**Kick-off: lidar robot vacuum and mop**

We need a battery floor robot that maps rooms by lidar, vacuums, and damp-mops in the same pass. The customer is a brand that sells only online to flats and houses with mixed hard floor and rugs. Nobody demonstrates it in a shop, so the buyer must manage it from a leaflet. Each returned unit costs the brand its margin.

Volume is 100,000 a year. The shelf price is about 300 dollars, so parts and assembly should stay under 95 dollars.

**Targets**
- Passes under furniture with 110 mm free and between chair legs 400 mm apart.
- No more than 4 kg, with an empty tank.
- Main brush at least 130 mm wide; dirt along skirting boards is picked up too.
- At least 3,500 Pa of sealed suction.
- At least 350 ml of dust and 200 ml of water.
- Travels at 0.25 m/s or more, and crosses door sills of 18 mm.
- 14.4 V battery; runs 1.3 h on a charge at 55 W.
- One full charge a day for three years.
- The user empties the dust and refills the water without turning the robot over, and clears hair from the main brush without tools.
- Packed, it survives a drop of 80 cm on any face.

**Must fit**
- The brand's existing dock: 19 V, with two sprung contacts that press up from below, 66 mm apart and 45 mm inside the robot's nose.

**Maker**
The maker is a contract manufacturer of small appliances. It has sheet-metal, machining, die-casting, plastics, rubber and finishing shops, board assembly and final lines, and the usual suppliers of motors, cells, sensors and hardware.

Please come back with a layout, the main sizing, and a plain verdict on each target.

---

Forward is -y, left is +x, and z is the height above the floor, in mm.

**What the targets mean in forces and energy**

At 3.6 kg the robot weighs 35 N. Rug drag of a tenth of that, plus a 10 degree ramp, is 3.5 + 6.1 = 9.6 N, or 4.8 N a wheel. The battery must hold 55 W x 1.3 h = 72 Wh. Three years of daily runs are 1.3 x 1,095 = 1,400 h.

**1. Turret in front, bin in the middle, tank behind**

- A turret in the centre would cover the opening through which the bin lifts out, so it goes to y -90.
- One rear drawer for dust and water also loses. Behind y 104 the plan holds about 12,500 mm2, so 550 ml needs 44 mm of height. With the 18 mm blower on top, that stands above the deck.
- So the bin lifts out under a lid, and the tank slides out at the rear under the blower. A leaking tank then drips on the floor and not into the fan.

**2. Sink the lidar to save height**

The lidar is 31.5 high. On the 77 deck, with 3.5 for its cap, it would reach 112. Its base therefore sits at z 62, over the main board and battery, and the cap ends at 97. Three posts carry the cap and hide about 20 degrees of the view. Cap, bumper and chassis are PC-ABS, which takes knocks better than ABS.

**3. Wheels on arms that hold their own gears**

- A sliding wheel unit would carry its motor up and down. Here the motor lies on the pivot of a 62 mm arm, and three gear stages fill the arm. It drops 27 degrees, so the wheel falls 62 x sin 27 = 28 mm.
- The ratio is 46/12 x 48/12 x 46/13 = 54. The motor stalls at 25 mN m, which gives about 1 N m at the wheel after a quarter is lost. The ramp needs 4.8 N x 0.034 m = 0.16 N m, against 0.25 rated.
- At 1 N m the last mesh carries 1/0.0184 = 54 N. On teeth 4.5 wide of module 0.8, with a form factor of 0.33, that is 46 MPa, about the yield of moist nylon. The controller must therefore cut a stalled wheel by its encoder. A full pack's 16.8 V would make it 64 MPa, so the bridge must also hold the motor to its 12 V.
- The price decides for brushed motors and moulded gears.

**4. Three ramps for an 18 mm sill**

- The caster's radius is only 12, so it can't climb 18 by itself. The chassis has a 45 degree skid under the bumper, up to z 20.2, and the bumper's rim starts at 21.
- At a friction of 0.3 the skid needs (1 + 0.3)/(1 - 0.3) = 1.9 N of push for each newton on the nose.
- The brush guard and the mop plate have ramped front edges too.
- A wheel that bears half the robot needs 17.7 N x 30 mm = 0.53 N m at the sill's edge. The motor has that, but the tyre's lugs must bite.

**5. A main brush midway between the wheels, in a floating deck**

- There it doesn't sweep sideways when the robot turns on the spot. Its strips are 151 long.
- The deck hinges 54 ahead of the brush and floats 5.4 degrees, so the brush rises 5 mm over rugs. A silicone bellows keeps the air path closed meanwhile.
- A 50 mN m motor through 7.3:1 stalls at about 0.3 N m. The running need, estimated at 0.06, is to be tested.
- Two finger tabs free the guard, and the brush comes out by hand.
- The brush core is an extrusion, because its four T-slots run straight from end to end.

**6. A side brush for the skirting**

It reaches 83 from its axis, nearly 4 past the right flank. A 12 mN m motor through 30.5:1 stalls at about 0.3 N m; the estimated need is 0.05.

**7. A small, fast blower**

- Its wheel is 48 across and needs 28,000 rpm for 4,000 Pa. A quieter 22,000 rpm at the same tip speed needs a 61 wheel and a housing 71 across, and only 67 is free behind the bin.
- It is brushless, since 1,400 h at this speed would wear brushes out.
- Air passes from the brush tunnel through a flap into the bin, then through the filters and a channel between the tank's halves to the blower. It leaves by the rear grilles.

**8. A pump for the water**

A wick would go on wetting the floor when the robot stands still. A small pump with a check valve feeds two outlets above the cloth, and the controller can stop it. Nothing lifts the damp cloth off rugs yet: the mop plate needs a lift, or the robot a sensor to keep off them.

**9. A bumper that tolerates shrinkage**

Bumper and rim are two long mouldings, with end screws 333 apart. A 0.3% mismatch is 1 mm. The two nose screws locate the rim in round holes; the other four lie in slots of 2.6 x 3.8.

**10. Battery and wiring**

- Eight 18650 cells give 14.4 V x 5.2 Ah = 75 Wh; four would last half as long. The pack lies across the front, with foam above it and on its four sides, which cushions it in a drop; from below, the bare cover bears it.
- Two plated pads under the nose meet the dock's contacts.
- One main board takes every loom. The pump's and the speaker's plugs sit only 22 apart, and swapped, 5 V on 8 ohms would put 3.1 W into a 1 W speaker. The speaker's plug therefore has a finer pitch. The main brush's and the pump's plugs sit only 8.5 apart, and swapped, they would put 14.4 V on the 5 V pump. Before release the pump needs a plug that fits no other socket; the model still gives both leads two pins at a pitch of 2.5.
- The leads of the battery and the main brush's motor have slack, so both units can be lowered before they are unplugged. Hoses have a 2 mm bore and push onto barbs.

**Making it**

- Housings, gears and tank are injection moulded. At 45 s a cycle, 100,000 shots take 1,250 h, so one cavity per piece is enough. Walls are mostly 2 to 2.5 with draft, and few pieces need slides.
- Gear cases are glass-filled nylon, to hold the gear centres.
- Axles, caster stem and caster pin are turned steel.
- Bumper springs and charge pads are stamped and bent.
- Foam seals are die cut; silicone parts are pressed.
- Motors, lidar, blower, pump, pack, sensors, bearings and filters are bought.

**Putting it together**

1. Into the chassis go the charge pads, caster, cliff sensors, bumper switches and side brush drive.
2. Drop in the wheel arms, screw the housings over them and hook the springs.
3. Fit the bumper, sensors, speaker, air duct, seals, blower and pump.
4. Fit the board, then the lidar over it, then the bin.
5. Screw on the top shell, with lid, buttons and front panel already in place.
6. From below, fit the brush deck, battery, bottom cover, main brush, guard and side brush.
7. Slide in the tank with its mop.

For service, once the tank and side brush are off, eight screws free the bottom cover, and with it the battery and deck. The caster pulls out by hand.

**Check against the brief**

| Target | Verdict |
|---|---|
| 110 high | met, 97 |
| 400 gap | met, 350 over the buffer strip, 354 over the side brush |
| 4 kg | met, 3.6 |
| Brush 130 | met, 151 |
| Skirting | to be tested |
| 3,500 Pa | to be tested at the floor; the blower is rated 4,000 |
| Dust 350 ml | met, about 430 in front of the filters |
| Water 200 ml | met, about 250 |
| 0.25 m/s | met, 83 rpm on a 34 radius is 0.30 |
| Sill 18 | to be tested; skid and rim clear it, but the caster hangs 8.5 below the bottom cover and must still climb that much, at 11.5/3.5 = 3.3 N of push for each newton on it. If the wheels can't give that, it needs a larger roller |
| 14.4 V | met, four cells of 3.6 V in series |
| 1.3 h | 75/55 = 1.36 h with a new pack; the real draw is to be tested. All motors at their ratings take 60 W, which gives 1.25 h |
| Three years | missed by the pack, the rest to be tested; after 1,095 full charges the pack will hardly still give 1.3 h, and the brushed motors and nylon gears may wear out. The pack can spare only 3 of its 75 Wh, and such cells commonly lose a fifth in 500 charges. Before release it must give way to a pack that still holds 72 Wh after 1,095 full charges. At that fade it would have to start with 72/0.562 = 128 Wh, more than eight 18650 cells can hold, so it needs longer-lived cells or a larger bay. The model still has the old pack of eight cells |
| Emptying, refilling, hair | met: the bin lifts out, the tank slides out, and two finger tabs free the main brush |
| Dock | met in plan and voltage, pads 66 apart and 45 inside the nose, charger for 19 V; the brand must still say if its contacts reach the pads, 8 above the floor |
| Drop | to be tested; the packaging isn't in the model yet, and must spare the battery, which has no foam below |
| 95 dollars | not costed; brushed motors, moulded gears and single-cavity tools serve it, but the parts list must be priced |
| Leaflet | still to be written, and tried on people new to the robot |

Weak spots that stay open:
- The blower is fast, and so probably loud. Its noise must be measured, and the brand asked for a limit.
- The open lid, pushed at its edge, tips the robot at an estimated 15 N. Its hinge needs a stop that yields first.
- The bumper's springs take little of the 0.16 J that the robot carries at 0.3 m/s, so the front sensors must slow it before contact. They can miss glass, so the bumper's stops must be sized for full speed.
- The side brush needs a screwdriver. It should get a snap-on hub, unless the brand agrees to the screw.

design.py (build123d, millimetres) builds the pieces and their assembly, and ends with product, the parts list, where each made piece names the folder of its shop programs. Its other words: bodies: what moves as one, the first standing still; joins: how the copies of a body hold; joints: a tree, each at 0 in the pose drawn; stops: copies that meet at the end of a range; couples: gears, screws, belts and cables; followers: pushed along until they touch; rolls: how it runs on the floor; springs: their two ends; cables: drawn only; order: each copy with the way it comes from, and how far; show: about six seconds of the product at work; along: threaded on before the wire is fixed; bends: pressed aside as the other moves; limbs: a latch, tab or flap that bends as part of its piece; yearly: how many are made in a year; spec: the ratings, loads, sizes and flows of such a product; drives: what moves each axis. Part 1 of 4:

FILE: design.py
"""Lidar robot vacuum and mop. Forward is -y, the robot's left is +x, the floor is z = 0."""
from functools import cache
from math import acos, asin, atan2, copysign, cos, degrees, hypot, pi, radians, sin, sqrt, tan

from build123d import *


def polar(r, angle, y0=0):
    """A place r from (0, y0), at an angle from the nose toward the left."""
    return (r * sin(radians(angle)), y0 - r * cos(radians(angle)))


def onward(start, length, angle):
    return (start[0] + length * cos(radians(angle)), start[1] + length * sin(radians(angle)))


def grip(d):
    """The interference of a press fit in plastic."""
    return min(round(d / 125, 2), 0.1)


def both(*places):
    """Each place on the left, then on the right."""
    return [(side * x, y) for side in SIDES for x, y in places]


SIDES = (1, -1)
WALL, SKIN = 2, 2.5  # walls of the small mouldings, and of shells and chassis
PILOT, CLEAR = 2.3, 3.2  # for 2.9 thread-forming screws
SMALL_PILOT, SMALL_CLEAR = 1.75, 2.4  # for 2.2 thread-forming screws
SWITCH_PILOT, SWITCH_PITCH, SWITCH_T = 1.5, 6.5, 5.8  # a micro switch sits on a peg and a 1.9 screw
CHAMFER = 0.4  # on the ends of turned pieces
PIN_SEAT, GEAR_BORE = 2.03, 2.15  # for the 2 mm pins that the gears run on, caught between case and cover

# Body
TOP, DECK, PANEL_Z = 77, 74.2, 74.5
TOP_R, FLARE = 171, 2.4  # the side wall widens downward
LID_R, RIM_R, SEAM_Y, SEAM = 165.5, 168.3, -70.7, 0.6
SHELL_Z, SHELL_Y, SKIRT_R = 18, -0.5, 165
WELL_X, WELL_Y0, WELL_Y1, WELL_Z, WELL_STEP_Y = 88, -6, 96, 58, 18
REAR_EYE_ANGLE, REAR_EYE_Z, REAR_EYE_D = 124.5, 41, 27
VENT_COLUMNS, VENT_PITCH, VENT_H = ((100.3, 105.2), (106.6, 111.8), (113.2, 118.6)), 5, 1.8
BUTTONS, BUTTON_D, BUTTON_TRAVEL = both((67.3, -83)), 15.6, 0.4
BUTTON_FLANGE_Z, BUTTON_CUP_Z = PANEL_Z - 0.4, 72.3  # it lies on its switch, caught with play between the panel and a cup of the shell
SERVICE_PORT, RESET_HOLE, LID_MARK = (60, -20), (58, -36), (0, 155.5)
PANEL_SCREWS, PANEL_BOSS_Z = both((101, -79), (130, -82), (44, -148)), 68.5
HINGE_X, HINGE_Y, HINGE_Z, HINGE_W, HINGE_PIN_L, LID_OPENS = 89, -88, 71, 10, 20, 92
HINGE_SCREW_Y, HINGE_FOOT_Z, HINGE_FOOT_T = (-61, -47), 67.3, 6
LID_MAGNETS, LID_MAGNET_Z, LID_MAGNET_GAP, LID_RESTS = both((45, 150)), 71.5, 1.2, both((60, 146))  # two pairs hold the lid shut with 7 N
MAGNET_D, MAGNET_T = 6, 3
MAGNET_SEAT = MAGNET_D + 0.05
HINGE_NECK_R, HINGE_NECK_T, HINGE_KNEE_ANGLE = 22.1, 7, -LID_OPENS - 2
HINGE_BAR, HINGE_TAIL, HINGE_TAIL_ANGLE, LID_STOP_Z = 5.4, 32, 184, 41  # the tail meets a rib of the chassis
LID_STOP_Y = HINGE_Y + HINGE_TAIL * sin(radians(HINGE_TAIL_ANGLE + LID_OPENS - 270)) + HINGE_BAR / 2 + 0.05

# Turret and lidar
TURRET_Y, HEIGHT, CAP_R, DISH_R, NOTCH_R = -90, 97, 43, 58.5, 52
SLOT_Z0, SLOT_Z1, CAP_POSTS = 78.4, 86.7, (65, 180, -65)
CAP_SEAT_Z, CAP_SCREWS = 70.2, [polar(56, a) for a in (28, 152, -152, -28)]
LIDAR_Z, LIDAR_SCREWS, LIDAR_MOTOR = 62, both((40, -16), (40, 34)), (0, -50)
BELT_Z, HEAD_PULLEY_R, MOTOR_PULLEY_R = 66.1, 30, 5

# Bumper
BUMPER_Y, BUMPER_Z, BUMPER_END_Y, BUMPER_LIP_R, BUMPER_TRAVEL = -1, 24, -5, 167.8, 3
RIM_Z = 21
STRIP_Z, STRIP_H, STRIP_OUT, STRIP_ANGLE = 29, 9, 2.8, 86.5
FRONT_PANES = ((46, 41, 60, 4), (46, 65, 71, 2.9))  # width, bottom, top, corner radius
OVAL_ANGLE, OVAL_Z, OVAL_W, OVAL_H = 74, 52, 27, 34
FRONT_FLANGE, LENS_T, LENS_LAND = (-25.5, 25.5, 38.5, 73, 4), 1.2, 2.5  # behind the windows
ROUND_LENS_D, OVAL_PLAY = REAR_EYE_D - 0.9, 0.15
RIM_SCREW_ANGLES, RIM_SCREW_R, RIM_BOSS_Z = (-83, -52, -16, 16, 52, 83), 168, 33
RIM_HOLE_D, RIM_SLOT_L, RIM_LUG_D, RIM_HEAD_ROOM = 2.6, 3.8, 7, 4.8  # the two nose screws locate the rim, and the other four lie in slots
BUMPER_POSTS, BUMPER_POST_D, LUG_Z, LUG_TOP = both((32, -151), (156, -11)), 5.4, 23, 25
BUMPER_FLOAT = ((0, 0), (2.2, 0.8), (0, BUMPER_TRAVEL), (-2.2, 0.8))  # the corners of its play: at rest, hit from the right, from ahead, from the left
LEAF_ANGLE, LEAF_POST_R, LEAF_R, LEAF_Z, LEAF_L, LEAF_H, LEAF_T = 47, 157.5, 166, 34, 80, 9, 0.38
LEAF_BEND, LEAF_FOOT, LEAF_NECK = 1.9, 4, 3
BUMP_SWITCHES, BUMP_SWITCH_Z, BUMP_SWITCH_ANGLE = both((154, -29)), 21, 45  # they look outward, so each feels its own flank too
PLUNGER_TIP, PLUNGER_TRAVEL = 5.8, 1.2

# Chassis
COVER_Z, UNDER, FLOOR, ROOF_Z, TOWER_Z = 8.5, 11, 13.5, 50, 62
PAN_R, SKID_Z, SKID_ANGLE = 172.5, 20.6, 45  # under the bumper the pan is a skid, which lifts the nose over a sill of 20
COVER_SCREWS, CUP_Z = both((48, -121), (130, 64), (113, 84)) + [(92, -92), (-76, -76)], 14
COVER_PILOT, COVER_PILOT_D = (0, 62), 6  # a peg that locates the bottom cover
TOWERS = {UNDER: both((154, 30), (100, 66)), ROOF_Z: both((55, -105)), 47: both((70, 140))}  # by the level they rise from
BATTERY, BATTERY_L, BATTERY_W, BATTERY_PAD = (9, -90), 135, 37, (-50, 50, -8, 8, 3)
BATTERY_PLAY, CUSHION, CUSHION_Z = 1.8, (-12, 12, -6, 6, 2), 32  # all round at the bay's mouth; the draft leaves 1.1, and foam on the pack takes it up
BATTERY_PLUG, ROLLER_WIRE = (68.6, -104.5), (-91, -38)
CLIFF_R, CLIFF_ANGLES, CLIFF_EAR, CLIFF_EAR_Z = 152, (20, 53.5, -20, -53.5), (10.4, 0), 5
WALL_SENSOR_R, WALL_SENSOR_Z, REAR_SENSOR_R, REAR_SENSOR_Z = 158.5, 48, 162, 37
FRONT_SENSOR_SCREWS, FRONT_SENSOR_Z = both((13, -149)), 44
SPEAKER_ANGLE, SPEAKER_R, SPEAKER_Z = -110, 156, 26
PEG_X, PEG_D = 5.2, 1.5  # a peg beside the screw aims each side sensor and the speaker
CHARGE_PADS, PAD_W, PAD_FACE, PAD_L, PAD_PLINTH = both((33, -132)), 14, 16, 20, (7.6, 12)
PAD_T, PAD_BEND, PAD_TAB, PAD_RISE = 0.46, 0.9, 4.8, 10  # the tabs take 4.8 x 0.5 push-on receptacles, DIN 46247
BOARD_Z, BOARD_T, BOARD_X, BOARD_Y0, BOARD_Y1 = 55.5, 1.6, 80, -99, -13
BOARD_SCREWS = both((55, -92), (75, -18))
BOARD_WAYS, BOARD_WAY_D, BOARD_CORNER = [(x, y + TURRET_Y) for x, y in LIDAR_SCREWS if y > 0], 8, 3  # two lidar posts pass through the board
FLOOR_RIBS = (((89, 66), (156, 62)), ((89, 84), (145, 84)), ((113, 84), (113, 100)), ((130, 43), (130, 64)), ((149, 30), (165, 30)), ((48, -111), (48, -133)))

# Wheels and their arms
TRACK, WHEEL_R, WHEEL_W, HUB_R, LUGS, TYRE_GAP = 235, 34, 18, 29, 24, 2.5
WHEEL_STAGES = ((0.6, 12, 46), (0.7, 12, 48), (0.8, 13, 46))  # module, driver's teeth, follower's teeth
GEAR_X = [sum(m * (a + b) / 2 for m, a, b in WHEEL_STAGES[:n]) for n in (1, 2, 3)]
ARM_L, ARM_X, ARM_DROP, ARM_W = GEAR_X[2], TRACK / 2 + WHEEL_W / 2 + 1, 27, 11.7
ARM_OUTLINE = ((0, 0, 14.1), (GEAR_X[0], 0, 17), (GEAR_X[1], 0, 20.1), (ARM_L, 0, 21.8))
ARM_SCREWS = ((5.5, 12.3), (5.5, -12.3), (ARM_L + 23.2, 0))
LOW_GEARS, HIGH_GEARS, CASE_T = (2.3, 6.8), (7.2, 11.2), 1.8
AXLE_STEPS = ((4.5, -19, -7.5), (4.96, -7.5, 1.9), (6, 1.9, 9.2), (4, 9.2, 13.3))  # diameter, from, to
HORN_ANGLE, HORN_R, HORN_W = 90 + ARM_DROP / 2, 31, 3.5
HOUSING, HOUSING_Z, HOUSING_TOP = (104.1, 145.8, -79.4, 39.4), 18, 58.5
HOUSING_SCREWS, HOUSING_EAR, LIFT_SWITCH = ((112, -84.5), (118, 45), (151.5, 12)), 3.5, (119.5, -48.8)
SPRING_X, SPRING_HOOK_Y, SPRING_D, SPRING_WIRE = 140, 8, 7, 0.9
HORN_EYE = onward((-ARM_L, WHEEL_R), HORN_R, HORN_ANGLE)
SPRING_Y = HORN_EYE[0] + 3.7
SPRING_L = SPRING_HOOK_Y - SPRING_Y
CASTER_Y, CASTER_TRAIL, CASTER_R, CASTER_ROOF = -135, 7, 12, 34
STEM_D, STEM_Z0, STEM_Z1, STEM_NECK_D, STEM_NECK_Z = 4.96, 25.5, 48.8, 4, (46.4, 47.4)
STEM_BORE, STEM_BOSS_Z = 5.1, 44
SNAP_ROOT_Z, SNAP_Z, SNAP_W, SNAP_T, SNAP_BARB = 40, 47.3, 2.2, 1.15, 0.4  # two fingers of the chassis catch in the stem's neck
CASTER_PIN_D, CASTER_PIN_L, CASTER_PIN_KNURL = 3, 20, 2.6

# Roller deck
ROLLER_Z, ROLLER_END, TUBE_D, TUBE_X0, TUBE_X1 = 19.5, 80.5, 22, -76, 75
TUBE_BORE, SLOT_NECK, SLOT_FOOT, SLOT_R = 12.6, 2.4, 4.6, (7.7, 9.4)  # a square bore, and four T-slots for the strips
DRIVE_BORE, DRIVE_BEARING_D, DRIVE_BEARING_Z = 12, 18, (CASE_T - 4, CASE_T)  # a sealed 6701
ROLLER_STAGES, ROLLER_TRAIN_ANGLE = ((0.7, 12, 44), (0.8, 16, 32)), 159
ROLLER_IDLER = onward((0, 0), ROLLER_STAGES[1][0] * sum(ROLLER_STAGES[1][1:]) / 2, ROLLER_TRAIN_ANGLE)
ROLLER_MOTOR = onward(ROLLER_IDLER, ROLLER_STAGES[0][0] * sum(ROLLER_STAGES[0][1:]) / 2, ROLLER_TRAIN_ANGLE)
ROLLER_CASE_SCREWS, ROLLER_COVER_SCREWS, ROLLER_CASE_W = ((-17.5, 20.5), (34, -12)), ((13, 12.5), (-33, -6)), 12.2
DECK_PIVOT_Y, DECK_PIVOT_Z, DECK_FLOAT, DECK_ARMS_X, DECK_RIM_Z, DECK_X0 = -54, 15, 5.4, (-62, 30), 5, -87
DECK_ARM_Z, DECK_REST_Y = 12, -36
GUARD_CLIPS_X, TUNNEL_Y0, TUNNEL_Y1, HOOK_Z = (-48, 55), -24.7, 32.3, 18.5
GUARD_LIP, GUARD_Y0, GUARD_Y1, GUARD_TAB_Y = (-78.5, 76.5, 0.3, 6), -32.3, 35.5, 41.3
PORT_Y, PORT_Z, BELLOWS_FOLD, BELLOWS_FLANGE, BELLOWS_L = 20.5, 33.6, 6, 12.2, 13.6  # the dirt port lies on a 45 degree slope
BELLOWS_WALL, BELLOWS_ENDS = 0.7, (-WALL - 0.8, BELLOWS_L + 0.3)  # a bead grips the deck from inside; free, its flange reaches into the bin
DECK_SLOPE, BAY_SLOPE, BIN_SLOPE = (PORT_Y + PORT_Z + s * sqrt(2) for s in (0, BELLOWS_FLANGE, BELLOWS_L))  # y + z of each face

# Side brush
BRUSH, BRUSH_REACH, BRUSH_POSE = (-96, -100), 83, -33
BRUSH_STAGES, BRUSH_TRAIN_ANGLES = ((0.5, 10, 60), (0.5, 11, 56)), (-35, -50)
BRUSH_IDLER = onward((0, 0), BRUSH_STAGES[1][0] * sum(BRUSH_STAGES[1][1:]) / 2, BRUSH_TRAIN_ANGLES[1])
BRUSH_MOTOR = onward(BRUSH_IDLER, BRUSH_STAGES[0][0] * sum(BRUSH_STAGES[0][1:]) / 2, BRUSH_TRAIN_ANGLES[0])
BRUSH_EARS, BRUSH_Z0, BRUSH_Z1 = ((26, -40.5), (2, 20.5)), 13.2, 25.4
BRUSH_DISH_Z, BRUSH_DROOP, BRUSH_MOTOR_TURN = 9.6, 6.4, 30
BRUSH_HUB_Z, BRUSH_SCREW_Z, BRUSH_SQUARE_Z, BRUSH_GEAR_Z = 5, 7, (8.2, 11.4), 15.2

# Bin and air path
BIN_X, BIN_Y0, BIN_Y1, BIN_Z0, BIN_Z1, BIN_WALL, BIN_LATCH = 83.5, -4.5, 92, 14.5, 70, 1.8, (62, 56)
BIN_WINDOW = (-63, 63, 24, 54, 3)  # behind the filters
BIN_SHELF_Z, BIN_LID_Z, BIN_DISH_Z = 54, BIN_Z1 + 0.7, 60.7  # the lid lies on 1 mm of foam
BIN_LID_TOP, BIN_LID_SEAL = BIN_LID_Z + BIN_WALL, 3
KNUCKLES_X, KNUCKLE_Y, KNUCKLE_R, BIN_PIN_L, BIN_LID_OPENS = (28, -28), -7, 2.2, 14, 110
KNUCKLE_HEEL = onward((KNUCKLE_Y, BIN_Z1), 2.4, -degrees(acos((BIN_Y0 - KNUCKLE_Y - 0.97) / 2.4)) - BIN_LID_OPENS)
ROCKER_GAP, ROCKER_T, ROCKER_TAIL, ROCKER_FEET, ROCKER_TILT = 1.6, 1.5, 14, both((14.5, 0)), 4
FLAP_Z, FLAP_X, FLAP_L, FLAP_T, FLAP_PIN_D, FLAP_PEGS = 54.5, 39.2, 20.5, 1.4, 2.2, both((41.5, 16))
FLAP_Y, FLAP_OPENS = BIN_SLOPE + (BIN_WALL + FLAP_T) * sqrt(2) - FLAP_Z, round(45 + degrees(asin((BIN_DISH_Z - FLAP_Z) / FLAP_L)), 1)
GRILLE_Y, BAY_Y, BIN_GUIDES, BIN_MAGNET = 93.8, 100.15, ((48, 42), (84, 57)), (30, -2.4, 59)  # the magnet tells that the bin is in
BIN_CATCHES, BIN_CATCH_Z, BAY_CATCH_Z = both((62, 8)), BIN_SHELF_Z + 0.8, ROOF_Z + 0.8  # two pairs of magnets hold the bin down with 9 N
BIN_SEAL, BIN_SEAL_HOLE = (-76, 76, 3, 44.4, 4), (-63, 63, 10, 39, 3)
FILTER_SEAL, FILTER_SEAL_HOLE = (-79, 79, 1.5, 51.5, 2), (-65, 65, 7, 43, 2)
FILTER_Y, FILTER_Z, FILTER_H, MESH_T, HEPA_T = 79.3, 17, 52.6, 1.8, 6
IMPELLER_R = 24
BLOWER_SEAL_D, BLOWER_SEAL_HOLE, SILENCER = 33, 21.5, (-24, 24, -8.5, 8.5, 2)
BLOWER_Y, BLOWER_Z, BLOWER_SCREWS, MOUNT_Z = 132, 53.1, ((-33, 116), (-27, 153), (27, 153)), 58.5
EXHAUST, EXHAUST_TOP, EXHAUST_SCREWS, EXHAUST_EAR_Z = (37, 96, 103.5, 126), 69.3, ((48, 130.5), (84, 130.5)), 57

# Tank and mop
TANK_X, TANK_Y, TANK_Z0, TANK_Z1, TANK_BAY_Z = 127.8, 102.6, 19, 46.4, 47
TANK_ROOF = TANK_BAY_Z + SKIN
CHANNEL_X, CHANNEL_Z, LATCH_POST, LATCH_Z, LATCH_TRAVEL = 21.3, 28, (0, 157.4), 40, 2.5
TANK_WALL, TANK_SKIRT_Z, TANK_BAND_Z, TANK_FRAME_X, DUCT_X, DUCT_Y = 1.8, 14.5, 22.5, 27, 20.5, 146
SLOT_X, LIP_Z, HANGERS = 24, 45, ((109, 117), (134, 142))  # the lips of the tank's channel hang on lugs of the chassis
BRIDGE_Y = (DUCT_Y + 0.4, 151.6)  # a hollow wall across the channel lets air pass between the tank's halves
LATCH_BACK, LATCH_GUIDE_Y = 162.2, 166.5
LATCH_SPRINGS, LATCH_SPRING_D, LATCH_WIRE, LATCH_POST_D = both((11.5, LATCH_POST[1])), 7.4, 0.45, 7.4
FILLER, WATER_PORT, TANK_RAILS = (84, 124), (-48, 135), both((40, 153), (105, 122))
FILLER_D, PLUG_Z, PLUG_TAB, TETHER = 14, TANK_Z1 - 2.4, (-22, 0), (21, -8)
SEAL_D, SEAL_ROOT_Z, SEAL_Z = 9, 48, 50.5
HOSE_D, NIPPLE_D, NIPPLE_BORE, NIPPLE_L, NIPPLE_SEAT = 4, 2.6, 1.3, 5, 3.05  # the hoses' bore is 2
PUMP, PUMP_SCREWS, DRIPS = (-76, 114, 61), ((-88, 127), (-62, 127)), both((100, 95))
MOP_Y, MOP_R, MOP_Z, MOP_POSTS, HOOK_TAPES = 89, 171, 3, both((70, 143), (70, 112)), ((-96, 110), (0, 135), (96, 110))
MOP_RIM_Z, MOP_RAMP, MOP_NOTCH_X, MOP_SLITS = 8.2, 4.4, 33, (23, 34, 45)


def wall_r(z):
    """Radius of the side wall at a height."""
    return TOP_R + (TOP - z) * tan(radians(FLARE))


# Sketches and features that the pieces share
ADD, CUT, KEEP, ASIDE = Mode.ADD, Mode.SUBTRACT, Mode.INTERSECT, Mode.PRIVATE
ALONG_X, FORWARD = Plane.YZ.location, Plane.XZ.location
HERE = ((0, 0),)


def facing(angle, r=0, z=0, y0=0):
    """A place on the plan, turned so that its -y looks outward."""
    return Location((*polar(r, angle, y0), z), (0, 0, angle))


def rect(x0, x1, y0, y1, r=0):
    with BuildSketch(mode=ASIDE) as sketch:
        with Locations(((x0 + x1) / 2, (y0 + y1) / 2)):
            RectangleRounded(abs(x1 - x0), abs(y1 - y0), r) if r else Rectangle(abs(x1 - x0), abs(y1 - y0))
    return sketch.sketch


def disc(d, x=0, y=0):
    with BuildSketch(mode=ASIDE) as sketch:
        with Locations((x, y)):
            Circle(d / 2)
    return sketch.sketch


def polygon(*corners):
    """Corners (x, y), or (x, y, radius) where they are rounded."""
    if sum(a[0] * b[1] - a[1] * b[0] for a, b in zip(corners, corners[1:] + corners[:1])) < 0:
        corners = corners[::-1]
    with BuildSketch(mode=ASIDE) as sketch:
        Polygon(*[c[:2] for c in corners], align=None)
        for x, y, r in (c for c in corners if len(c) == 3):
            fillet(sketch.vertices().sort_by_distance((x, y, 0))[0], r)
    return sketch.sketch


def band(*circles):
    """The outline of a band drawn tight round circles (x, y, r)."""
    outer = [max(circles, key=lambda c: c[0] * cos(radians(a + 0.3)) + c[1] * sin(radians(a + 0.3)) + c[2]) for a in range(360)]
    chain = [c for c, before in zip(outer, outer[-1:] + outer) if c != before]
    pairs = list(zip(chain, chain[1:] + chain[:1]))
    normals = [atan2(b[1] - a[1], b[0] - a[0]) - acos((a[2] - b[2]) / hypot(b[0] - a[0], b[1] - a[1])) for a, b in pairs]
    rim = lambda c, t: (c[0] + c[2] * cos(t), c[1] + c[2] * sin(t))
    with BuildSketch(mode=ASIDE) as sketch:
        with BuildLine():
            for (a, b), come, go in zip(pairs, normals[-1:] + normals, normals):
                ThreePointArc(rim(a, come), rim(a, come + (go - come) % (2 * pi) / 2), rim(a, go))
                Line(rim(a, go), rim(b, go))
        make_face()
    return sketch.sketch


def place(solids, at, mode):
    """Patterns solids at places (x, y) or Locations, and joins them to the piece being built."""
    copies = [s.moved(p if isinstance(p, Location) else Location(p)) for p in at for s in solids]
    if mode != ASIDE:
        add(copies, mode=mode)
    return copies[0] if len(copies) == 1 else copies


def pad(outline, z0, z1, draft=1, mode=ADD, at=HERE):
    """Extrudes an outline from z0 to z1, up or down; it narrows by the draft on the way."""
    solids = extrude(outline, abs(z1 - z0), dir=(0, 0, 1), taper=draft, mode=ASIDE).solids()
    return place([(s if z1 > z0 else s.mirror(Plane.XY)).moved(Pos(0, 0, z0)) for s in solids], at, mode)


def spun(*corners, mode=ADD, at=HERE, arc=360):
    """Revolves corners (r, z) about z."""
    return place(revolve(Plane.XZ * polygon(*corners), Axis.Z, arc, mode=ASIDE).solids(), at, mode)


def boss(d, z0, z1, at=HERE, draft=1, mode=ADD):
    return spun((0, z0), (d / 2, z0), (d / 2 - abs(z1 - z0) * tan(radians(draft)), z1), (0, z1), mode=mode, at=at)


def hole(d, z0, z1, at=HERE, draft=0):
    return boss(d, z0, z1, at, draft, CUT)


def wall_cone(inset, z0=0, z1=HEIGHT, mode=ASIDE, at=HERE):
    """All that lies inside the side wall's outer face, less an inset."""
    return spun((0, z0), (wall_r(z0) - inset, z0), (wall_r(z1) - inset, z1), (0, z1), mode=mode, at=at)


def mirrored(part, plane):
    with BuildPart() as p:
        add(mirror(part, plane, mode=ASIDE))
    return p.part


def teeth(stage, driver):
    """A 20 degree spur gear of a stage, one tooth on +x. Small drivers are shifted out, their followers in."""
    module, count, pressure = stage[0], stage[1 if driver else 2], radians(20)
    shift, backlash = (0.3 if stage[1] < 17 else 0) * (1 if driver else -1), 0.06 if driver else 0.16
    pitch = module * count / 2
    base, tip, root = pitch * cos(pressure), pitch + module * (1 + shift), pitch - module * (1.25 - shift)
    involute = lambda r: tan(acos(base / max(r, base))) - acos(base / max(r, base))
    half = lambda r: (pi / 2 + 2 * shift * tan(pressure) - backlash) / count + involute(pitch) - involute(r)
    start = base if base > root + 0.1 else root
    with BuildSketch(mode=ASIDE) as sketch:
        with BuildLine() as line:
            edges = []
            for k in range(count):
                flank = lambda r, side, k=k: (r * cos(2 * pi * k / count + side * half(r)), r * sin(2 * pi * k / count + side * half(r)))
                for side in SIDES:
                    edges.append(ThreePointArc(flank(start, side), flank((start + tip) / 2, side), flank(tip, side), mode=ASIDE))
                    edges += [Line(flank(root, side), flank(start, side), mode=ASIDE)] if start > root else []
                edges += [Line(flank(tip, -1), flank(tip, 1), mode=ASIDE), Line(flank(root, 1), flank(root, -1, k + 1), mode=ASIDE)]
        make_face([e.edge() for e in edges])
    return sketch.sketch


def meshed(turn, stage, toward):
    """The angle of a stage's follower when its driver stands at turn, and the follower lies at the angle toward."""
    return toward + 180 + 180 / stage[2] - (turn - toward) * stage[1] / stage[2]


def gear_wheel(stage, z0, z1, hub_r):
    """A follower's toothed rim and its web, cored from both sides."""
    rim, depth = stage[0] * (stage[2] / 2 - 1.55) - 1.6, (z1 - z0 - 1.8) / 2
    pad(teeth(stage, False), z0, z1, 0)
    for face, way in ((z0, 1), (z1, -1)):
        spun((hub_r, face), (rim, face), (rim - 0.2, face + way * depth), (hub_r + 0.2, face + way * depth), mode=CUT)


# Top shell, panels and turret
@cache
def shell_body(inset, top):
    """The top shell's outer form, or with an inset the room in it."""
    with BuildPart() as p:
        spun((0, SHELL_Z), (wall_r(SHELL_Z) - inset, SHELL_Z), (wall_r(top) - inset, top, 0.5 if inset else 1.4), (0, top))
        pad(rect(-200, 200, SHELL_Y + inset, 200), SHELL_Z, TOP, 0.5, KEEP)
        boss(2 * (SKIRT_R - inset), SHELL_Z, min(top, DECK), draft=0.5)
    return p.part


def shell_notches():
    """Open at the bottom: room for the bumper's mechanism, the front sensor and the tank."""
    return [pad(rect(-200, 200, -200, -14), SHELL_Z - 1, 66, 1, ASIDE), pad(rect(-200, 200, -20, SHELL_Y - 1), SHELL_Z - 1, 28, 1, ASIDE),
            pad(rect(-27, 27, -200, -150), 60, DECK - SKIN - 0.3, 1, ASIDE),
            pad(polygon((-128.4, 10), (128.4, 10), (127.9, TANK_BAY_Z, 2), (-127.9, TANK_BAY_Z, 2)), -180, -100, 0, ASIDE, [FORWARD])]


def hinge_places(offset=0):
    return [(side * HINGE_X, offset) for side in SIDES]


def knuckles(y=0, z=0):
    return [(x, y, z) for x in KNUCKLES_X]


def from_side(outline, angle, z):
    """An outline that is drawn square to the side wall, as it looks along x."""
    def seen(p):
        r = wall_r(z + p.Y)
        return (-r * cos(radians(angle) + asin(p.X / r)), z + p.Y)
    with BuildSketch(mode=ASIDE) as sketch:
        with BuildLine():
            Spline([seen(outline.wire() @ (k / 48)) for k in range(48)], periodic=True)
        make_face()
    return sketch.sketch


def sideways(outline, depth, mode=CUT):
    """Sinks an outline into both flanks along x, the way that the mould's slides move."""
    rooms = [(pad(face, 100, 220, 0, ASIDE, [ALONG_X]) - wall_cone(depth)).solid() for face in outline.faces()]
    return place(rooms + [room.mirror(Plane.YZ) for room in rooms], HERE, mode)


def vent_field():
    """The shallow field that holds a rear quarter's grille and round window."""
    return from_side(band((0, 0, 14.3), (wall_r(REAR_EYE_Z) * sin(radians(103.8 - REAR_EYE_ANGLE)), 0, 14.3)), REAR_EYE_ANGLE, REAR_EYE_Z)


def vent_slots():
    """Three columns of five; the two front corner slots are shorter."""
    slots = []
    for row in range(-2, 3):
        z = REAR_EYE_Z + row * VENT_PITCH
        for first, last in VENT_COLUMNS:
            first += 1.3 if abs(row) == 2 and first == VENT_COLUMNS[0][0] else 0
            slots.append(rect(polar(wall_r(z), first)[1], polar(wall_r(z), last)[1], z - VENT_H / 2, z + VENT_H / 2, 0.8))
    return Sketch(slots)


def hinge_slots(mode):
    return pad(rect(-HINGE_W / 2 - 0.5, HINGE_W / 2 + 0.5, HINGE_Y - HINGE_TAIL - 4, HINGE_SCREW_Y[1] + 6, 1), DECK, 60, 0.5, mode, hinge_places())


@cache
def make_top_shell():
    under, turret = DECK - SKIN, [(0, TURRET_Y)]
    cap_ears = lambda r: [band((0, 0, r + 3), (x, y, r)) for x, y in CAP_SCREWS]
    with BuildPart() as p:
        add(shell_body(0, TOP))
        add(shell_body(SKIN, under), mode=CUT)
        hole(2 * RIM_R + 0.2, TOP + 0.1, DECK, draft=2)
        add(shell_notches(), mode=CUT)
        # finger scoop behind the lid
        hole(100, -5, 15, [Location((0, RIM_R, DECK + 0.4), (-25, 0, 0)) * Location((0, 0, 50), (-90, 0, 0))])
        # grilles, and the seats of the round windows
        sideways(vent_field(), 0.3)
        sideways(from_side(disc(REAR_EYE_D), REAR_EYE_ANGLE, REAR_EYE_Z), 0.1 + LENS_T)
        sideways(from_side(disc(REAR_EYE_D - 2 * LENS_LAND), REAR_EYE_ANGLE, REAR_EYE_Z), SKIN + 0.5)
        sideways(vent_slots(), SKIN + 0.5)
        # bin well with its collar and finger recesses
        pad(rect(-WELL_X - WALL, WELL_X + WALL, WELL_Y0 - WALL, WELL_Y1 + WALL, 5), under, WELL_Z + 0.2)
        pad(rect(-21, 21, 90, WELL_Y1 + 6, 3), under, 62.5)
        boss(24, under, 63.5, [(0, WELL_Y0)])
        pad(rect(-10, 10, KNUCKLE_Y - 5.8, WELL_Y0, 2), under, WELL_Z + 0.2, at=knuckles())
        pad(rect(-8.2, 8.2, KNUCKLE_Y - 4, 0, 1), DECK, WELL_Z, mode=CUT, at=knuckles())  # ways for the bin's hinges
        pad(rect(-19, 19, 80, WELL_Y1 + 4, 1.5), DECK, 64.5, mode=CUT)
        hole(20, DECK, 65.5, [(0, WELL_Y0)], 1)
        pad(rect(-WELL_X, WELL_X, WELL_Y0, WELL_Y1, 3), DECK, WELL_Z, mode=CUT)
        for side in SIDES:  # a step at the front of each side wall guides the bin
            inner, outer = side * (BIN_X + 0.5), side * (WELL_X + 1)
            pad(polygon((inner, WELL_Y0 - 1), (outer - side * 2.5, WELL_Y0 - 1), (outer, WELL_Y0 + 1.5), (outer, WELL_STEP_Y), (inner, WELL_STEP_Y, 0.8)), WELL_Z + 0.2, under + 0.8)
            pad(rect(side * (BIN_X + 2.2), side * (WELL_X + 3), WELL_Y0 + 1, WELL_STEP_Y - 1.7), WELL_Z, under - 1, mode=CUT)
        # sunken seat of the turret cap
        boss(110, under, CAP_SEAT_Z - WALL, turret)
        for ear in cap_ears(6):
            pad(ear, under, CAP_SEAT_Z - WALL, 0, at=turret)
        boss(5.2, CAP_SEAT_Z - WALL, 64, [(x, y + TURRET_Y) for x, y in CAP_SCREWS])
        hole(106, DECK, CAP_SEAT_Z, turret, 1)
        for ear in cap_ears(4):
            pad(ear, DECK, CAP_SEAT_Z, 1, CUT, turret)
        hole(88, 60, DECK, turret)
        hole(SMALL_PILOT, CAP_SEAT_Z, 64.9, [(x, y + TURRET_Y) for x, y in CAP_SCREWS])
        # slots for the hinges, and beds for their pins
        pad(rect(-HINGE_PIN_L / 2 - 2, HINGE_PIN_L / 2 + 2, -3.6, 3.6, 1), under, HINGE_Z - 3.3, at=hinge_places(HINGE_Y))
        pad(band((HINGE_Y, HINGE_Z, 1.56), (HINGE_Y, 80, 1.72)), -HINGE_PIN_L / 2 - 0.3, HINGE_PIN_L / 2 + 0.3, 0, CUT, [Pos(x, 0) * ALONG_X for x, y in hinge_places()])
        hinge_slots(CUT)
        # cups for the front panel, bosses for the chassis towers
        boss(9.6, under, PANEL_BOSS_Z - WALL, PANEL_SCREWS)
        hole(5.8, DECK, PANEL_BOSS_Z, PANEL_SCREWS, 1)
        hole(SMALL_CLEAR, 60, DECK, PANEL_SCREWS)
        towers = sum(TOWERS.values(), [])
        boss(6.4, under, TOWER_Z, towers)
        hole(PILOT, TOWER_Z, under - 0.5, towers)
        pad(rect(-14, 14, -12, 12, 3), under, under + 0.8, 5, CUT, both((TRACK / 2, 0)))  # room over the wheels
        # sunken seats of the magnets that hold the lid
        seat = LID_MAGNET_Z - LID_MAGNET_GAP - MAGNET_T
        boss(14, under, LID_MAGNET_Z - 2.3, LID_MAGNETS)
        boss(9.4, under, seat - 1.5, LID_MAGNETS)
        hole(10.4, DECK, LID_MAGNET_Z - 0.3, LID_MAGNETS, 2)
        hole(MAGNET_SEAT, DECK, seat, LID_MAGNETS)
        # cups that hold the buttons, service port, reset hole
        boss(BUTTON_D + 7, under, BUTTON_CUP_Z - WALL, BUTTONS)
        hole(BUTTON_D + 3, DECK, BUTTON_CUP_Z, BUTTONS, 1)
        hole(4.4, 60, DECK, BUTTONS)
        pad(rect(-13.5, 13.5, -7.5, 7.5, 7.4), under, under - 1, at=[SERVICE_PORT])
        pad(rect(-12, 12, -6, 6, 5.9), 70, DECK, 0, CUT, [SERVICE_PORT])
        hole(2, 70, DECK, [RESET_HOLE])
    return p.part


def top_disc(y0, y1):
    """The part between y0 and y1 of the disc that lid and front panel form, dished round the turret."""
    spun((0, PANEL_Z), (LID_R, PANEL_Z), (LID_R, TOP, 1.2), (0, TOP))
    pad(rect(-200, 200, y0, y1), 70, 80, 0, KEEP)
    spun((0, 70), (NOTCH_R, 70), (NOTCH_R, TOP - 1.3), (NOTCH_R + 1.5, TOP - 0.8), (DISH_R - 0.4, TOP - 0.4), (DISH_R, TOP), (0, TOP), mode=CUT, at=[(0, TURRET_Y)])


def make_lid():
    screws = [place for y in HINGE_SCREW_Y for place in hinge_places(y)]
    with BuildPart() as p:
        top_disc(SEAM_Y + SEAM / 2, 200)
        boss(5, PANEL_Z, HINGE_FOOT_Z, screws)
        pad(rect(-0.75, 0.75, -68, HINGE_SCREW_Y[1] + 4.5), PANEL_Z, HINGE_FOOT_Z + 0.5, at=hinge_places())
        pad(rect(-HINGE_W / 2 + 0.4, HINGE_W / 2 - 0.4, -0.75, 0.75), PANEL_Z, HINGE_FOOT_Z, at=screws)
        hole(SMALL_PILOT, HINGE_FOOT_Z, PANEL_Z + 0.3, screws)
        boss(6, PANEL_Z, DECK, LID_RESTS)  # the lid rests on these
        boss(8.8, PANEL_Z, LID_MAGNET_Z, LID_MAGNETS)
        hole(MAGNET_SEAT, LID_MAGNET_Z, PANEL_Z, LID_MAGNETS)
        hole(2.2, TOP, TOP - 0.4, [LID_MARK], 30)
    return p.part


def make_front_panel():
    seam = SEAM_Y - SEAM / 2
    with BuildPart() as p:
        top_disc(-200, seam)
        pad(polygon((seam, TOP - 0.5), (seam + 1, TOP + 1), (seam - 0.5, TOP)), -170, 170, 0, CUT, [ALONG_X])
        spun((0, 70), (BUTTON_D / 2 + 0.3, 70), (BUTTON_D / 2 + 0.3, TOP - 0.5), (9, TOP), (0, TOP), mode=CUT, at=BUTTONS)
        boss(5.2, PANEL_Z, PANEL_BOSS_Z, PANEL_SCREWS)
        hole(SMALL_PILOT, PANEL_BOSS_Z, PANEL_Z, PANEL_SCREWS)
        for x in (2.2 - HINGE_PIN_L / 2, HINGE_PIN_L / 2 - 2.2):  # keepers over the hinge pins
            pad(rect(x - 1.5, x + 1.5, -1.3, 1.3), PANEL_Z, HINGE_Z + 1.56, at=hinge_places(HINGE_Y))
    return p.part


def make_lid_hinge():
    """A gooseneck about its pin."""
    half, foot, heel = HINGE_BAR / 2, HINGE_FOOT_Z - HINGE_Z, HINGE_SCREW_Y[1] - HINGE_Y + 3.5
    knee, tail = onward((0, 0), HINGE_NECK_R, HINGE_KNEE_ANGLE), onward((0, 0), HINGE_TAIL, HINGE_TAIL_ANGLE)

    def neck(half_width, top):
        with BuildSketch(mode=ASIDE) as sketch:
            Circle(HINGE_NECK_R + half_width)
            Circle(HINGE_NECK_R - half_width, mode=CUT)
            add(polygon((0, 0), onward((0, 0), 40, HINGE_KNEE_ANGLE), (40, -40), (40, top), (10, top)), mode=KEEP)
        return sketch.sketch

    with BuildSketch(mode=ASIDE) as side:
        add(neck(HINGE_NECK_T / 2, foot))
        add(band((0, 0, half), (*knee, HINGE_NECK_T / 2)))
        add(band((0, 0, half), (*tail, half)))
        Circle(3.25)
        fillet(side.vertices().sort_by_distance((half, HINGE_NECK_T / 2 - HINGE_NECK_R, 0))[0], 1.2)
    grooves = [neck(1, foot - WALL), band((*onward((0, 0), 5, HINGE_KNEE_ANGLE), 1), (*onward((0, 0), 17, HINGE_KNEE_ANGLE), 1)), band((*onward((0, 0), 5, HINGE_TAIL_ANGLE), 1), (*tail, 1))]
    with BuildPart() as p:
        pad(rect(HINGE_NECK_R - 1.5, heel, foot - HINGE_FOOT_T, foot), -HINGE_W / 2, HINGE_W / 2, 0)
        pad(polygon((0, 0), knee, onward((0, 0), HINGE_NECK_R, HINGE_TAIL_ANGLE)), -1.2, 1.2, 0)  # a web between knee and tail
        for way in SIDES:
            pad(side.sketch, 0, way * HINGE_W / 2, 0.5)
            pad(rect(HINGE_NECK_R + 3, heel - 1.5, foot - HINGE_FOOT_T + 2, foot - 2, 0.9), way * HINGE_W / 2, way * 2.4, 0, CUT)
            for groove in grooves:
                pad(groove, way * HINGE_W / 2, way * 1.2, 0, CUT)
        hole(3.1, -HINGE_W, HINGE_W)
        hole(SMALL_CLEAR, 0, HINGE_FOOT_T - foot, [Pos(y - HINGE_Y, 0) * FORWARD for y in HINGE_SCREW_Y])
    return p.part


def make_button():
    r, flange, stem_end = BUTTON_D / 2, BUTTON_FLANGE_Z, BOARD_Z + BOARD_T + 5
    with BuildPart() as p:
        spun((0, TOP), (r, TOP, 0.4), (r, flange), (r + 1.2, flange), (r + 1.2, flange - 1.2), (r - 1.3, flange - 1.2), (r - 1.4, TOP - 1.8),
             (1.7, TOP - 1.8), (1.5, stem_end), (0, stem_end))
    return p.part


def make_service_plug():
    with BuildPart() as p:
        pad(rect(-12.2, 12.2, -6.2, 6.2, 6.1), DECK - 3.5, DECK, 0)
        pad(rect(-10.5, 10.5, -4.5, 4.5, 4.4), DECK - 3.5, DECK - 1.5, 2, CUT)
    return p.part


def cap_posts(mode=ADD):
    outline = polygon((CAP_R - 2, SLOT_Z1 + 1), (CAP_R - 0.1, SLOT_Z1 + 1), (CAP_R, SLOT_Z1), (CAP_R + 1.2, SLOT_Z0), (CAP_R + 1.2, SLOT_Z0 - 1.4), (CAP_R - 1.8, SLOT_Z0 - 1.4))
    return pad(outline, -2.4, 2.4, 0, mode, [Rot(0, 0, a - 90) * FORWARD for a in CAP_POSTS])


def make_turret_cap():
    """The cap stands on three posts over a ring that is a little wider, so that it leaves a plain mould."""
    ring = CAP_R + 0.3
    with BuildPart() as p:
        spun((0, HEIGHT - 0.5), (38, HEIGHT - 0.5), (38.8, HEIGHT), (CAP_R - 0.4, HEIGHT, 2), (CAP_R, SLOT_Z1), (CAP_R - 2, SLOT_Z1), (CAP_R - 2.3, HEIGHT - 2.5, 1), (0, HEIGHT - 2.5))
        spun((ring, SLOT_Z0), (ring + 1.2, SLOT_Z0), (47.6, 76, 2), (48, CAP_SEAT_Z + WALL), (52.5, CAP_SEAT_Z + WALL), (52.5, CAP_SEAT_Z), (46, CAP_SEAT_Z), (45.6, 75), (ring, SLOT_Z0 - 1.4))
        cap_posts()
        pad(band((0, -51, 4.2), (0, -56, 3.5)), CAP_SEAT_Z, CAP_SEAT_Z + WALL, 0, at=[Rot(0, 0, atan2(x, -y) * 180 / pi) for x, y in CAP_SCREWS])
        hole(SMALL_CLEAR, 60, DECK, CAP_SCREWS)
    return p.part


# Bumper, about its own axis
def bumper_half(z0, z1, draft=0.5):
    return pad(rect(-200, 200, -200, BUMPER_END_Y - BUMPER_Y), z0, z1, draft, KEEP)


def oval(grow=0):
    with BuildSketch(mode=ASIDE) as sketch:
        Circle(OVAL_H / 2 + grow)
        Rectangle(OVAL_W + 2 * grow, 60, mode=KEEP)
        fillet(sketch.vertices(), 8 + grow)
    return sketch.sketch


def front_panes(grow=0):
    return Sketch([rect(-w / 2 - grow, w / 2 + grow, z0 - grow, z1 + grow, r + grow) for w, z0, z1, r in FRONT_PANES])


RIM_SCREWS = [polar(RIM_SCREW_R, a) for a in RIM_SCREW_ANGLES]


@cache
def make_bumper():
    with BuildPart() as p:
        spun((wall_r(BUMPER_Z), BUMPER_Z), (TOP_R, TOP, 1.4), (BUMPER_LIP_R, TOP), (BUMPER_LIP_R, PANEL_Z), (wall_r(PANEL_Z) - SKIN, PANEL_Z), (wall_r(BUMPER_Z) - SKIN, BUMPER_Z))
        bumper_half(BUMPER_Z, TOP)
        through_wall(front_panes(), mode=CUT)
        sideways(from_side(oval(), OVAL_ANGLE, OVAL_Z), LENS_T)
        sideways(from_side(oval(-LENS_LAND), OVAL_ANGLE, OVAL_Z), SKIN + 0.5)
        pad(band((0, 0, 2.5), (0, -2.2, 1.8)), RIM_BOSS_Z, LUG_TOP, 0.5, at=[facing(a, RIM_SCREW_R) for a in RIM_SCREW_ANGLES])
        hole(SMALL_PILOT, LUG_TOP, RIM_BOSS_Z - 1.5, RIM_SCREWS)
    return p.part


def bump_switch_places(z=0):
    return [Location((x, y, z), (0, 0, copysign(BUMP_SWITCH_ANGLE, x))) for x, y in BUMP_SWITCHES]


def rim_seats(d, z0, z1, draft, mode):
    """Round at the nose screws."""
    nose, far, run = RIM_SCREWS[2:4], RIM_SCREWS[:2] + RIM_SCREWS[4:], (RIM_SLOT_L - RIM_HOLE_D) / 2
    boss(d, z0, z1, nose, draft, mode)
    pad(band((-run, 0, d / 2), (run, 0, d / 2)), z0, z1, draft, mode, [Location((x, y), degrees(atan2(y - nose[0][1], x))) for x, y in far])

def make_bumper_rim():
    """The bumper's black lower edge. Inside, its windows float on the chassis posts, and the springs centre each post in a V."""
    posts, outer = [(x, y - BUMPER_Y) for x, y in BUMPER_POSTS], wall_r(LUG_TOP) - SKIN - 0.2
    anvil = PLUNGER_TIP - PLUNGER_TRAVEL + BUMPER_TRAVEL * cos(radians(BUMP_SWITCH_ANGLE))
    with BuildPart() as p:
        spun((166.5, LUG_Z), (outer, LUG_Z), (outer, LUG_TOP), (166.5, LUG_TOP))
        rim_seats(RIM_LUG_D, LUG_Z, LUG_TOP, 0, ADD)
        for x, y in posts:
            reach = 175 / hypot(x, y)
            pad(band((x, y - 1.5, 7.2), (x * reach, y * reach - 1.5, 7.2)), LUG_Z, LUG_TOP, 0)
        for screw, post in zip((RIM_SCREWS[3], RIM_SCREWS[2]), posts[::2]):  # a web ties each nose lug to the arm of its window
            pad(band((*screw, RIM_LUG_D / 2), (*post, RIM_LUG_D / 2)), LUG_Z, LUG_TOP, 0)
        pad(rect(-3.3, 3.3, -18, -anvil, 0.5), LUG_Z, LUG_TOP, 0, at=[Pos(0, -BUMPER_Y) * switch for switch in bump_switch_places()])
        boss(2 * outer, LUG_Z, LUG_TOP, draft=0, mode=KEEP)
        spun((outer - 0.5, BUMPER_Z), (wall_r(BUMPER_Z), BUMPER_Z), (wall_r(BUMPER_Z) - 0.1, RIM_Z, 0.5), (outer - 0.4, RIM_Z))
        bumper_half(LUG_TOP, RIM_Z, draft=0)
        pad(band(*[(-x, -y, BUMPER_POST_D / 2) for x, y in BUMPER_FLOAT]), LUG_Z, LUG_TOP, 0, CUT, posts)
        rim_seats(RIM_HOLE_D, LUG_Z, LUG_TOP, 0, CUT)
        rim_seats(RIM_HEAD_ROOM, RIM_Z, LUG_Z, 1, CUT)
    return p.part


def make_buffer_strip():
    r, half = wall_r(STRIP_Z), STRIP_H / 2
    run = STRIP_ANGLE - half / r * 180 / pi
    section = lambda x: ((x - 1, -half), (x + STRIP_OUT - 0.6, -half, 1.8), (x + STRIP_OUT, 0), (x + STRIP_OUT - 0.6, half, 1.8), (x - 1, half))
    with BuildPart() as p:
        spun(*section(r), arc=2 * run, at=[Location((0, 0, STRIP_Z), (0, 0, -90 - run))])
        for side in SIDES:  # half-round ends
            spun((0, -1), (half, -1), (half, STRIP_OUT - 0.6, 1.8), (0, STRIP_OUT), arc=180, at=[facing(side * run, r, STRIP_Z) * FORWARD * Rot(0, 0, -90 * side)])
        wall_cone(0, mode=CUT)
    return p.part


def through_wall(outline, z=0, mode=ASIDE):
    return pad(outline, 160, 180, 0, mode, [Pos(0, 0, z) * FORWARD])


def make_front_window():
    """Two dark panes, flush with the wall, on a flange that is bonded behind it."""
    with BuildPart() as p:
        add(through_wall(rect(*FRONT_FLANGE)) & wall_cone(SKIN))
        through_wall(front_panes(-0.1), mode=ADD)
        wall_cone(0, mode=KEEP)
        wall_cone(SKIN + LENS_T, mode=CUT)
    return p.part


def lens(outline, z, inset=0):
    """A dark pane, bonded into a recess of the wall."""
    with BuildPart() as p:
        through_wall(outline, z, ADD)
        wall_cone(inset, mode=KEEP)
        wall_cone(inset + LENS_T, mode=CUT)
        chamfer(p.faces().filter_by(GeomType.CONE).sort_by(Axis.Y)[-1].edges(), 0.7)
    return p.part


def make_oval_window():
    return lens(oval(-OVAL_PLAY), OVAL_Z)


def make_round_window():
    return lens(disc(ROUND_LENS_D), REAR_EYE_Z, 0.05)


def make_bumper_spring():
    """A leaf with a foot."""
    out = LEAF_POST_R - LEAF_R
    side = polygon((LEAF_FOOT, 0), (out, 0, LEAF_BEND + LEAF_T), (out, LEAF_H), (out + LEAF_T, LEAF_H), (out + LEAF_T, LEAF_T, LEAF_BEND), (LEAF_FOOT, LEAF_T))
    with BuildPart() as p:
        pad(side, -LEAF_FOOT, LEAF_FOOT, 0, at=[ALONG_X])
        pad(rect(-LEAF_L / 2, LEAF_L / 2, LEAF_NECK, LEAF_H, 1), -out - LEAF_T, -out, 0, at=[FORWARD])
        hole(CLEAR, -1, 1)
    return p.part


# Chassis and bottom cover
def port(grow=0, squeeze=1):
    """The dirt port's trapezoid; squeezed, it is the port as seen from above."""
    half, r = (7.5 + grow) * squeeze, 3 * squeeze
    return polygon((-29 - grow, -half, r), (29 + grow, -half, r), (37 + 1.6 * grow, half, r), (-37 - 1.6 * grow, half, r))


def deck_pocket(grow):
    """The roller deck's room under the chassis, or grown, its walls."""
    roof, slope, rear = ROOF_Z + grow, BAY_SLOPE - (WALL - min(grow, WALL)) * sqrt(2), 43 + grow
    side = polygon((-70, UNDER), (-70, roof), (slope - roof, roof), (rear, slope - rear), (rear + 0.3, UNDER))
    half = [(84.6 + grow, -60.6 - grow, 1 + grow), (84.6 + grow, -47 - grow, 3 - grow), (98.6 + grow, -47 - grow, 1 + grow), (98.6 + grow, 60)]
    plan = polygon(*half, *[(-c[0], *c[1:]) for c in half[::-1]])
    return pad(plan, UNDER, roof + 1, 1, ASIDE) & pad(side, -110, 110, 0, ASIDE, [ALONG_X])


def chassis_port(mode):
    return pad(port(3.3, sqrt(0.5)), 20, WELL_Z, 0, mode, [(0, PORT_Y + 11.2 * sqrt(0.5))])


def tank_bay():
    return pad(rect(-128.6, 128.6, 101.5, 190, 1), UNDER, TANK_BAY_Z, 1, ASIDE)


def tank_bay_end():
    return spun((0, UNDER), (165, UNDER), (170.3, 15), (169.3, TANK_ROOF), (0, TANK_ROOF), mode=ASIDE)


def skid_r(z):
    return PAN_R - (SKID_Z - z) / tan(radians(SKID_ANGLE))


def behind_skid(mode):
    return pad(rect(-200, 200, SHELL_Y - 1, 200), SKID_Z, SHELL_Z, 2, mode)


@cache
def pan():
    """The chassis up to the shell's lower edge, and in front the skid that the bumper floats over."""
    rear = spun((0, UNDER), (166, UNDER), (PAN_R - 0.1, 15.5), (PAN_R, SHELL_Z), (0, SHELL_Z), mode=ASIDE)
    with BuildPart() as p:
        spun((0, UNDER), (skid_r(UNDER), UNDER), (PAN_R - 0.4, SKID_Z - 0.4), (PAN_R - 0.4, SKID_Z), (0, SKID_Z))
        behind_skid(CUT)
        add(rear & pad(rect(-200, 200, SHELL_Y, 200), SHELL_Z, UNDER, 2, ASIDE))
    return p.part


def lip_z(y):
    """The underside of the tank's lips, which fall toward the rear."""
    return LIP_Z - (y - TANK_Y) * tan(radians(0.5))


def hanger_windows(mode):
    """The tank's lugs are formed through these."""
    return [pad(rect(side * (DUCT_X - 0.2), side * (SLOT_X - 0.8), y0, y1), lip_z(y1) - 2.4, TANK_ROOF, 0, mode) for y0, y1 in HANGERS for side in SIDES]


def aimed_places():
    """The side sensors, then the speaker."""
    sensors = ((OVAL_ANGLE, WALL_SENSOR_R, WALL_SENSOR_Z), (REAR_EYE_ANGLE, REAR_SENSOR_R, REAR_SENSOR_Z))
    return [(s * a, r, z) for a, r, z in sensors for s in SIDES] + [(SPEAKER_ANGLE, SPEAKER_R, SPEAKER_Z)]


def hollow_post(top, at, d=8):
    """A tall screw post, cored from below."""
    boss(d, FLOOR, top, at)
    hole(d - 3.4, UNDER, top - 9.8, at, 0.7)


def cliff_places(z=0):
    """Each sensor's ear points toward the nose."""
    return [facing(a, CLIFF_R, z) * Rot(0, 0, 180 * (a > 0)) for a in CLIFF_ANGLES]


def switch_holes(places, way):
    """The outboard (1) or inboard (-1) hole of each micro switch."""
    return [(x + way * copysign(SWITCH_PITCH / 2, x), y) for x, y in places]


def bump_switch_holes(way, z=0):
    return [switch * Pos(way * side * SWITCH_PITCH / 2, 0) for switch, side in zip(bump_switch_places(z), SIDES)]


def trunnion_slot(r):
    """A slot, open below, round a trunnion of the wheel arm."""
    return band((-ARM_L, WHEEL_R, r), (-ARM_L, 0, r + 0.7))


def pad_plinth(grow):
    x, y = (half + grow for half in PAD_PLINTH)
    return rect(-x, x, -y, y, 2.5 + grow)


TRUNNIONS = ((14.05, HOUSING[0]), (4.2, HOUSING[1] - WALL))  # radius of the seat, and where its wall begins


@cache
def stem_bore(mode):
    r = STEM_BORE / 2
    return spun((0, CASTER_ROOF), (3.1, CASTER_ROOF), (r, CASTER_ROOF + 0.9), (r, SNAP_Z), (0, SNAP_Z), mode=mode, at=[(0, CASTER_Y)])


def stem_fingers():
    """Each barb has a long ramp that lets the stem in, and a 45 degree back that lets it out under a pull."""
    r, tip, top = STEM_BORE / 2, STEM_BORE / 2 - SNAP_BARB, SNAP_Z + SNAP_BARB
    collar = spun((r, SNAP_ROOT_Z), (r + SNAP_T, SNAP_ROOT_Z), (r + SNAP_T - 0.2, top), (r, top), (tip, SNAP_Z), (tip, SNAP_Z - 0.3), (r, SNAP_Z - 1.2), mode=ASIDE)
    return place((collar & pad(rect(-5, 5, -SNAP_W / 2, SNAP_W / 2), SNAP_ROOT_Z, top, 0.5, ASIDE)).solids(), [(0, CASTER_Y)], ASIDE)
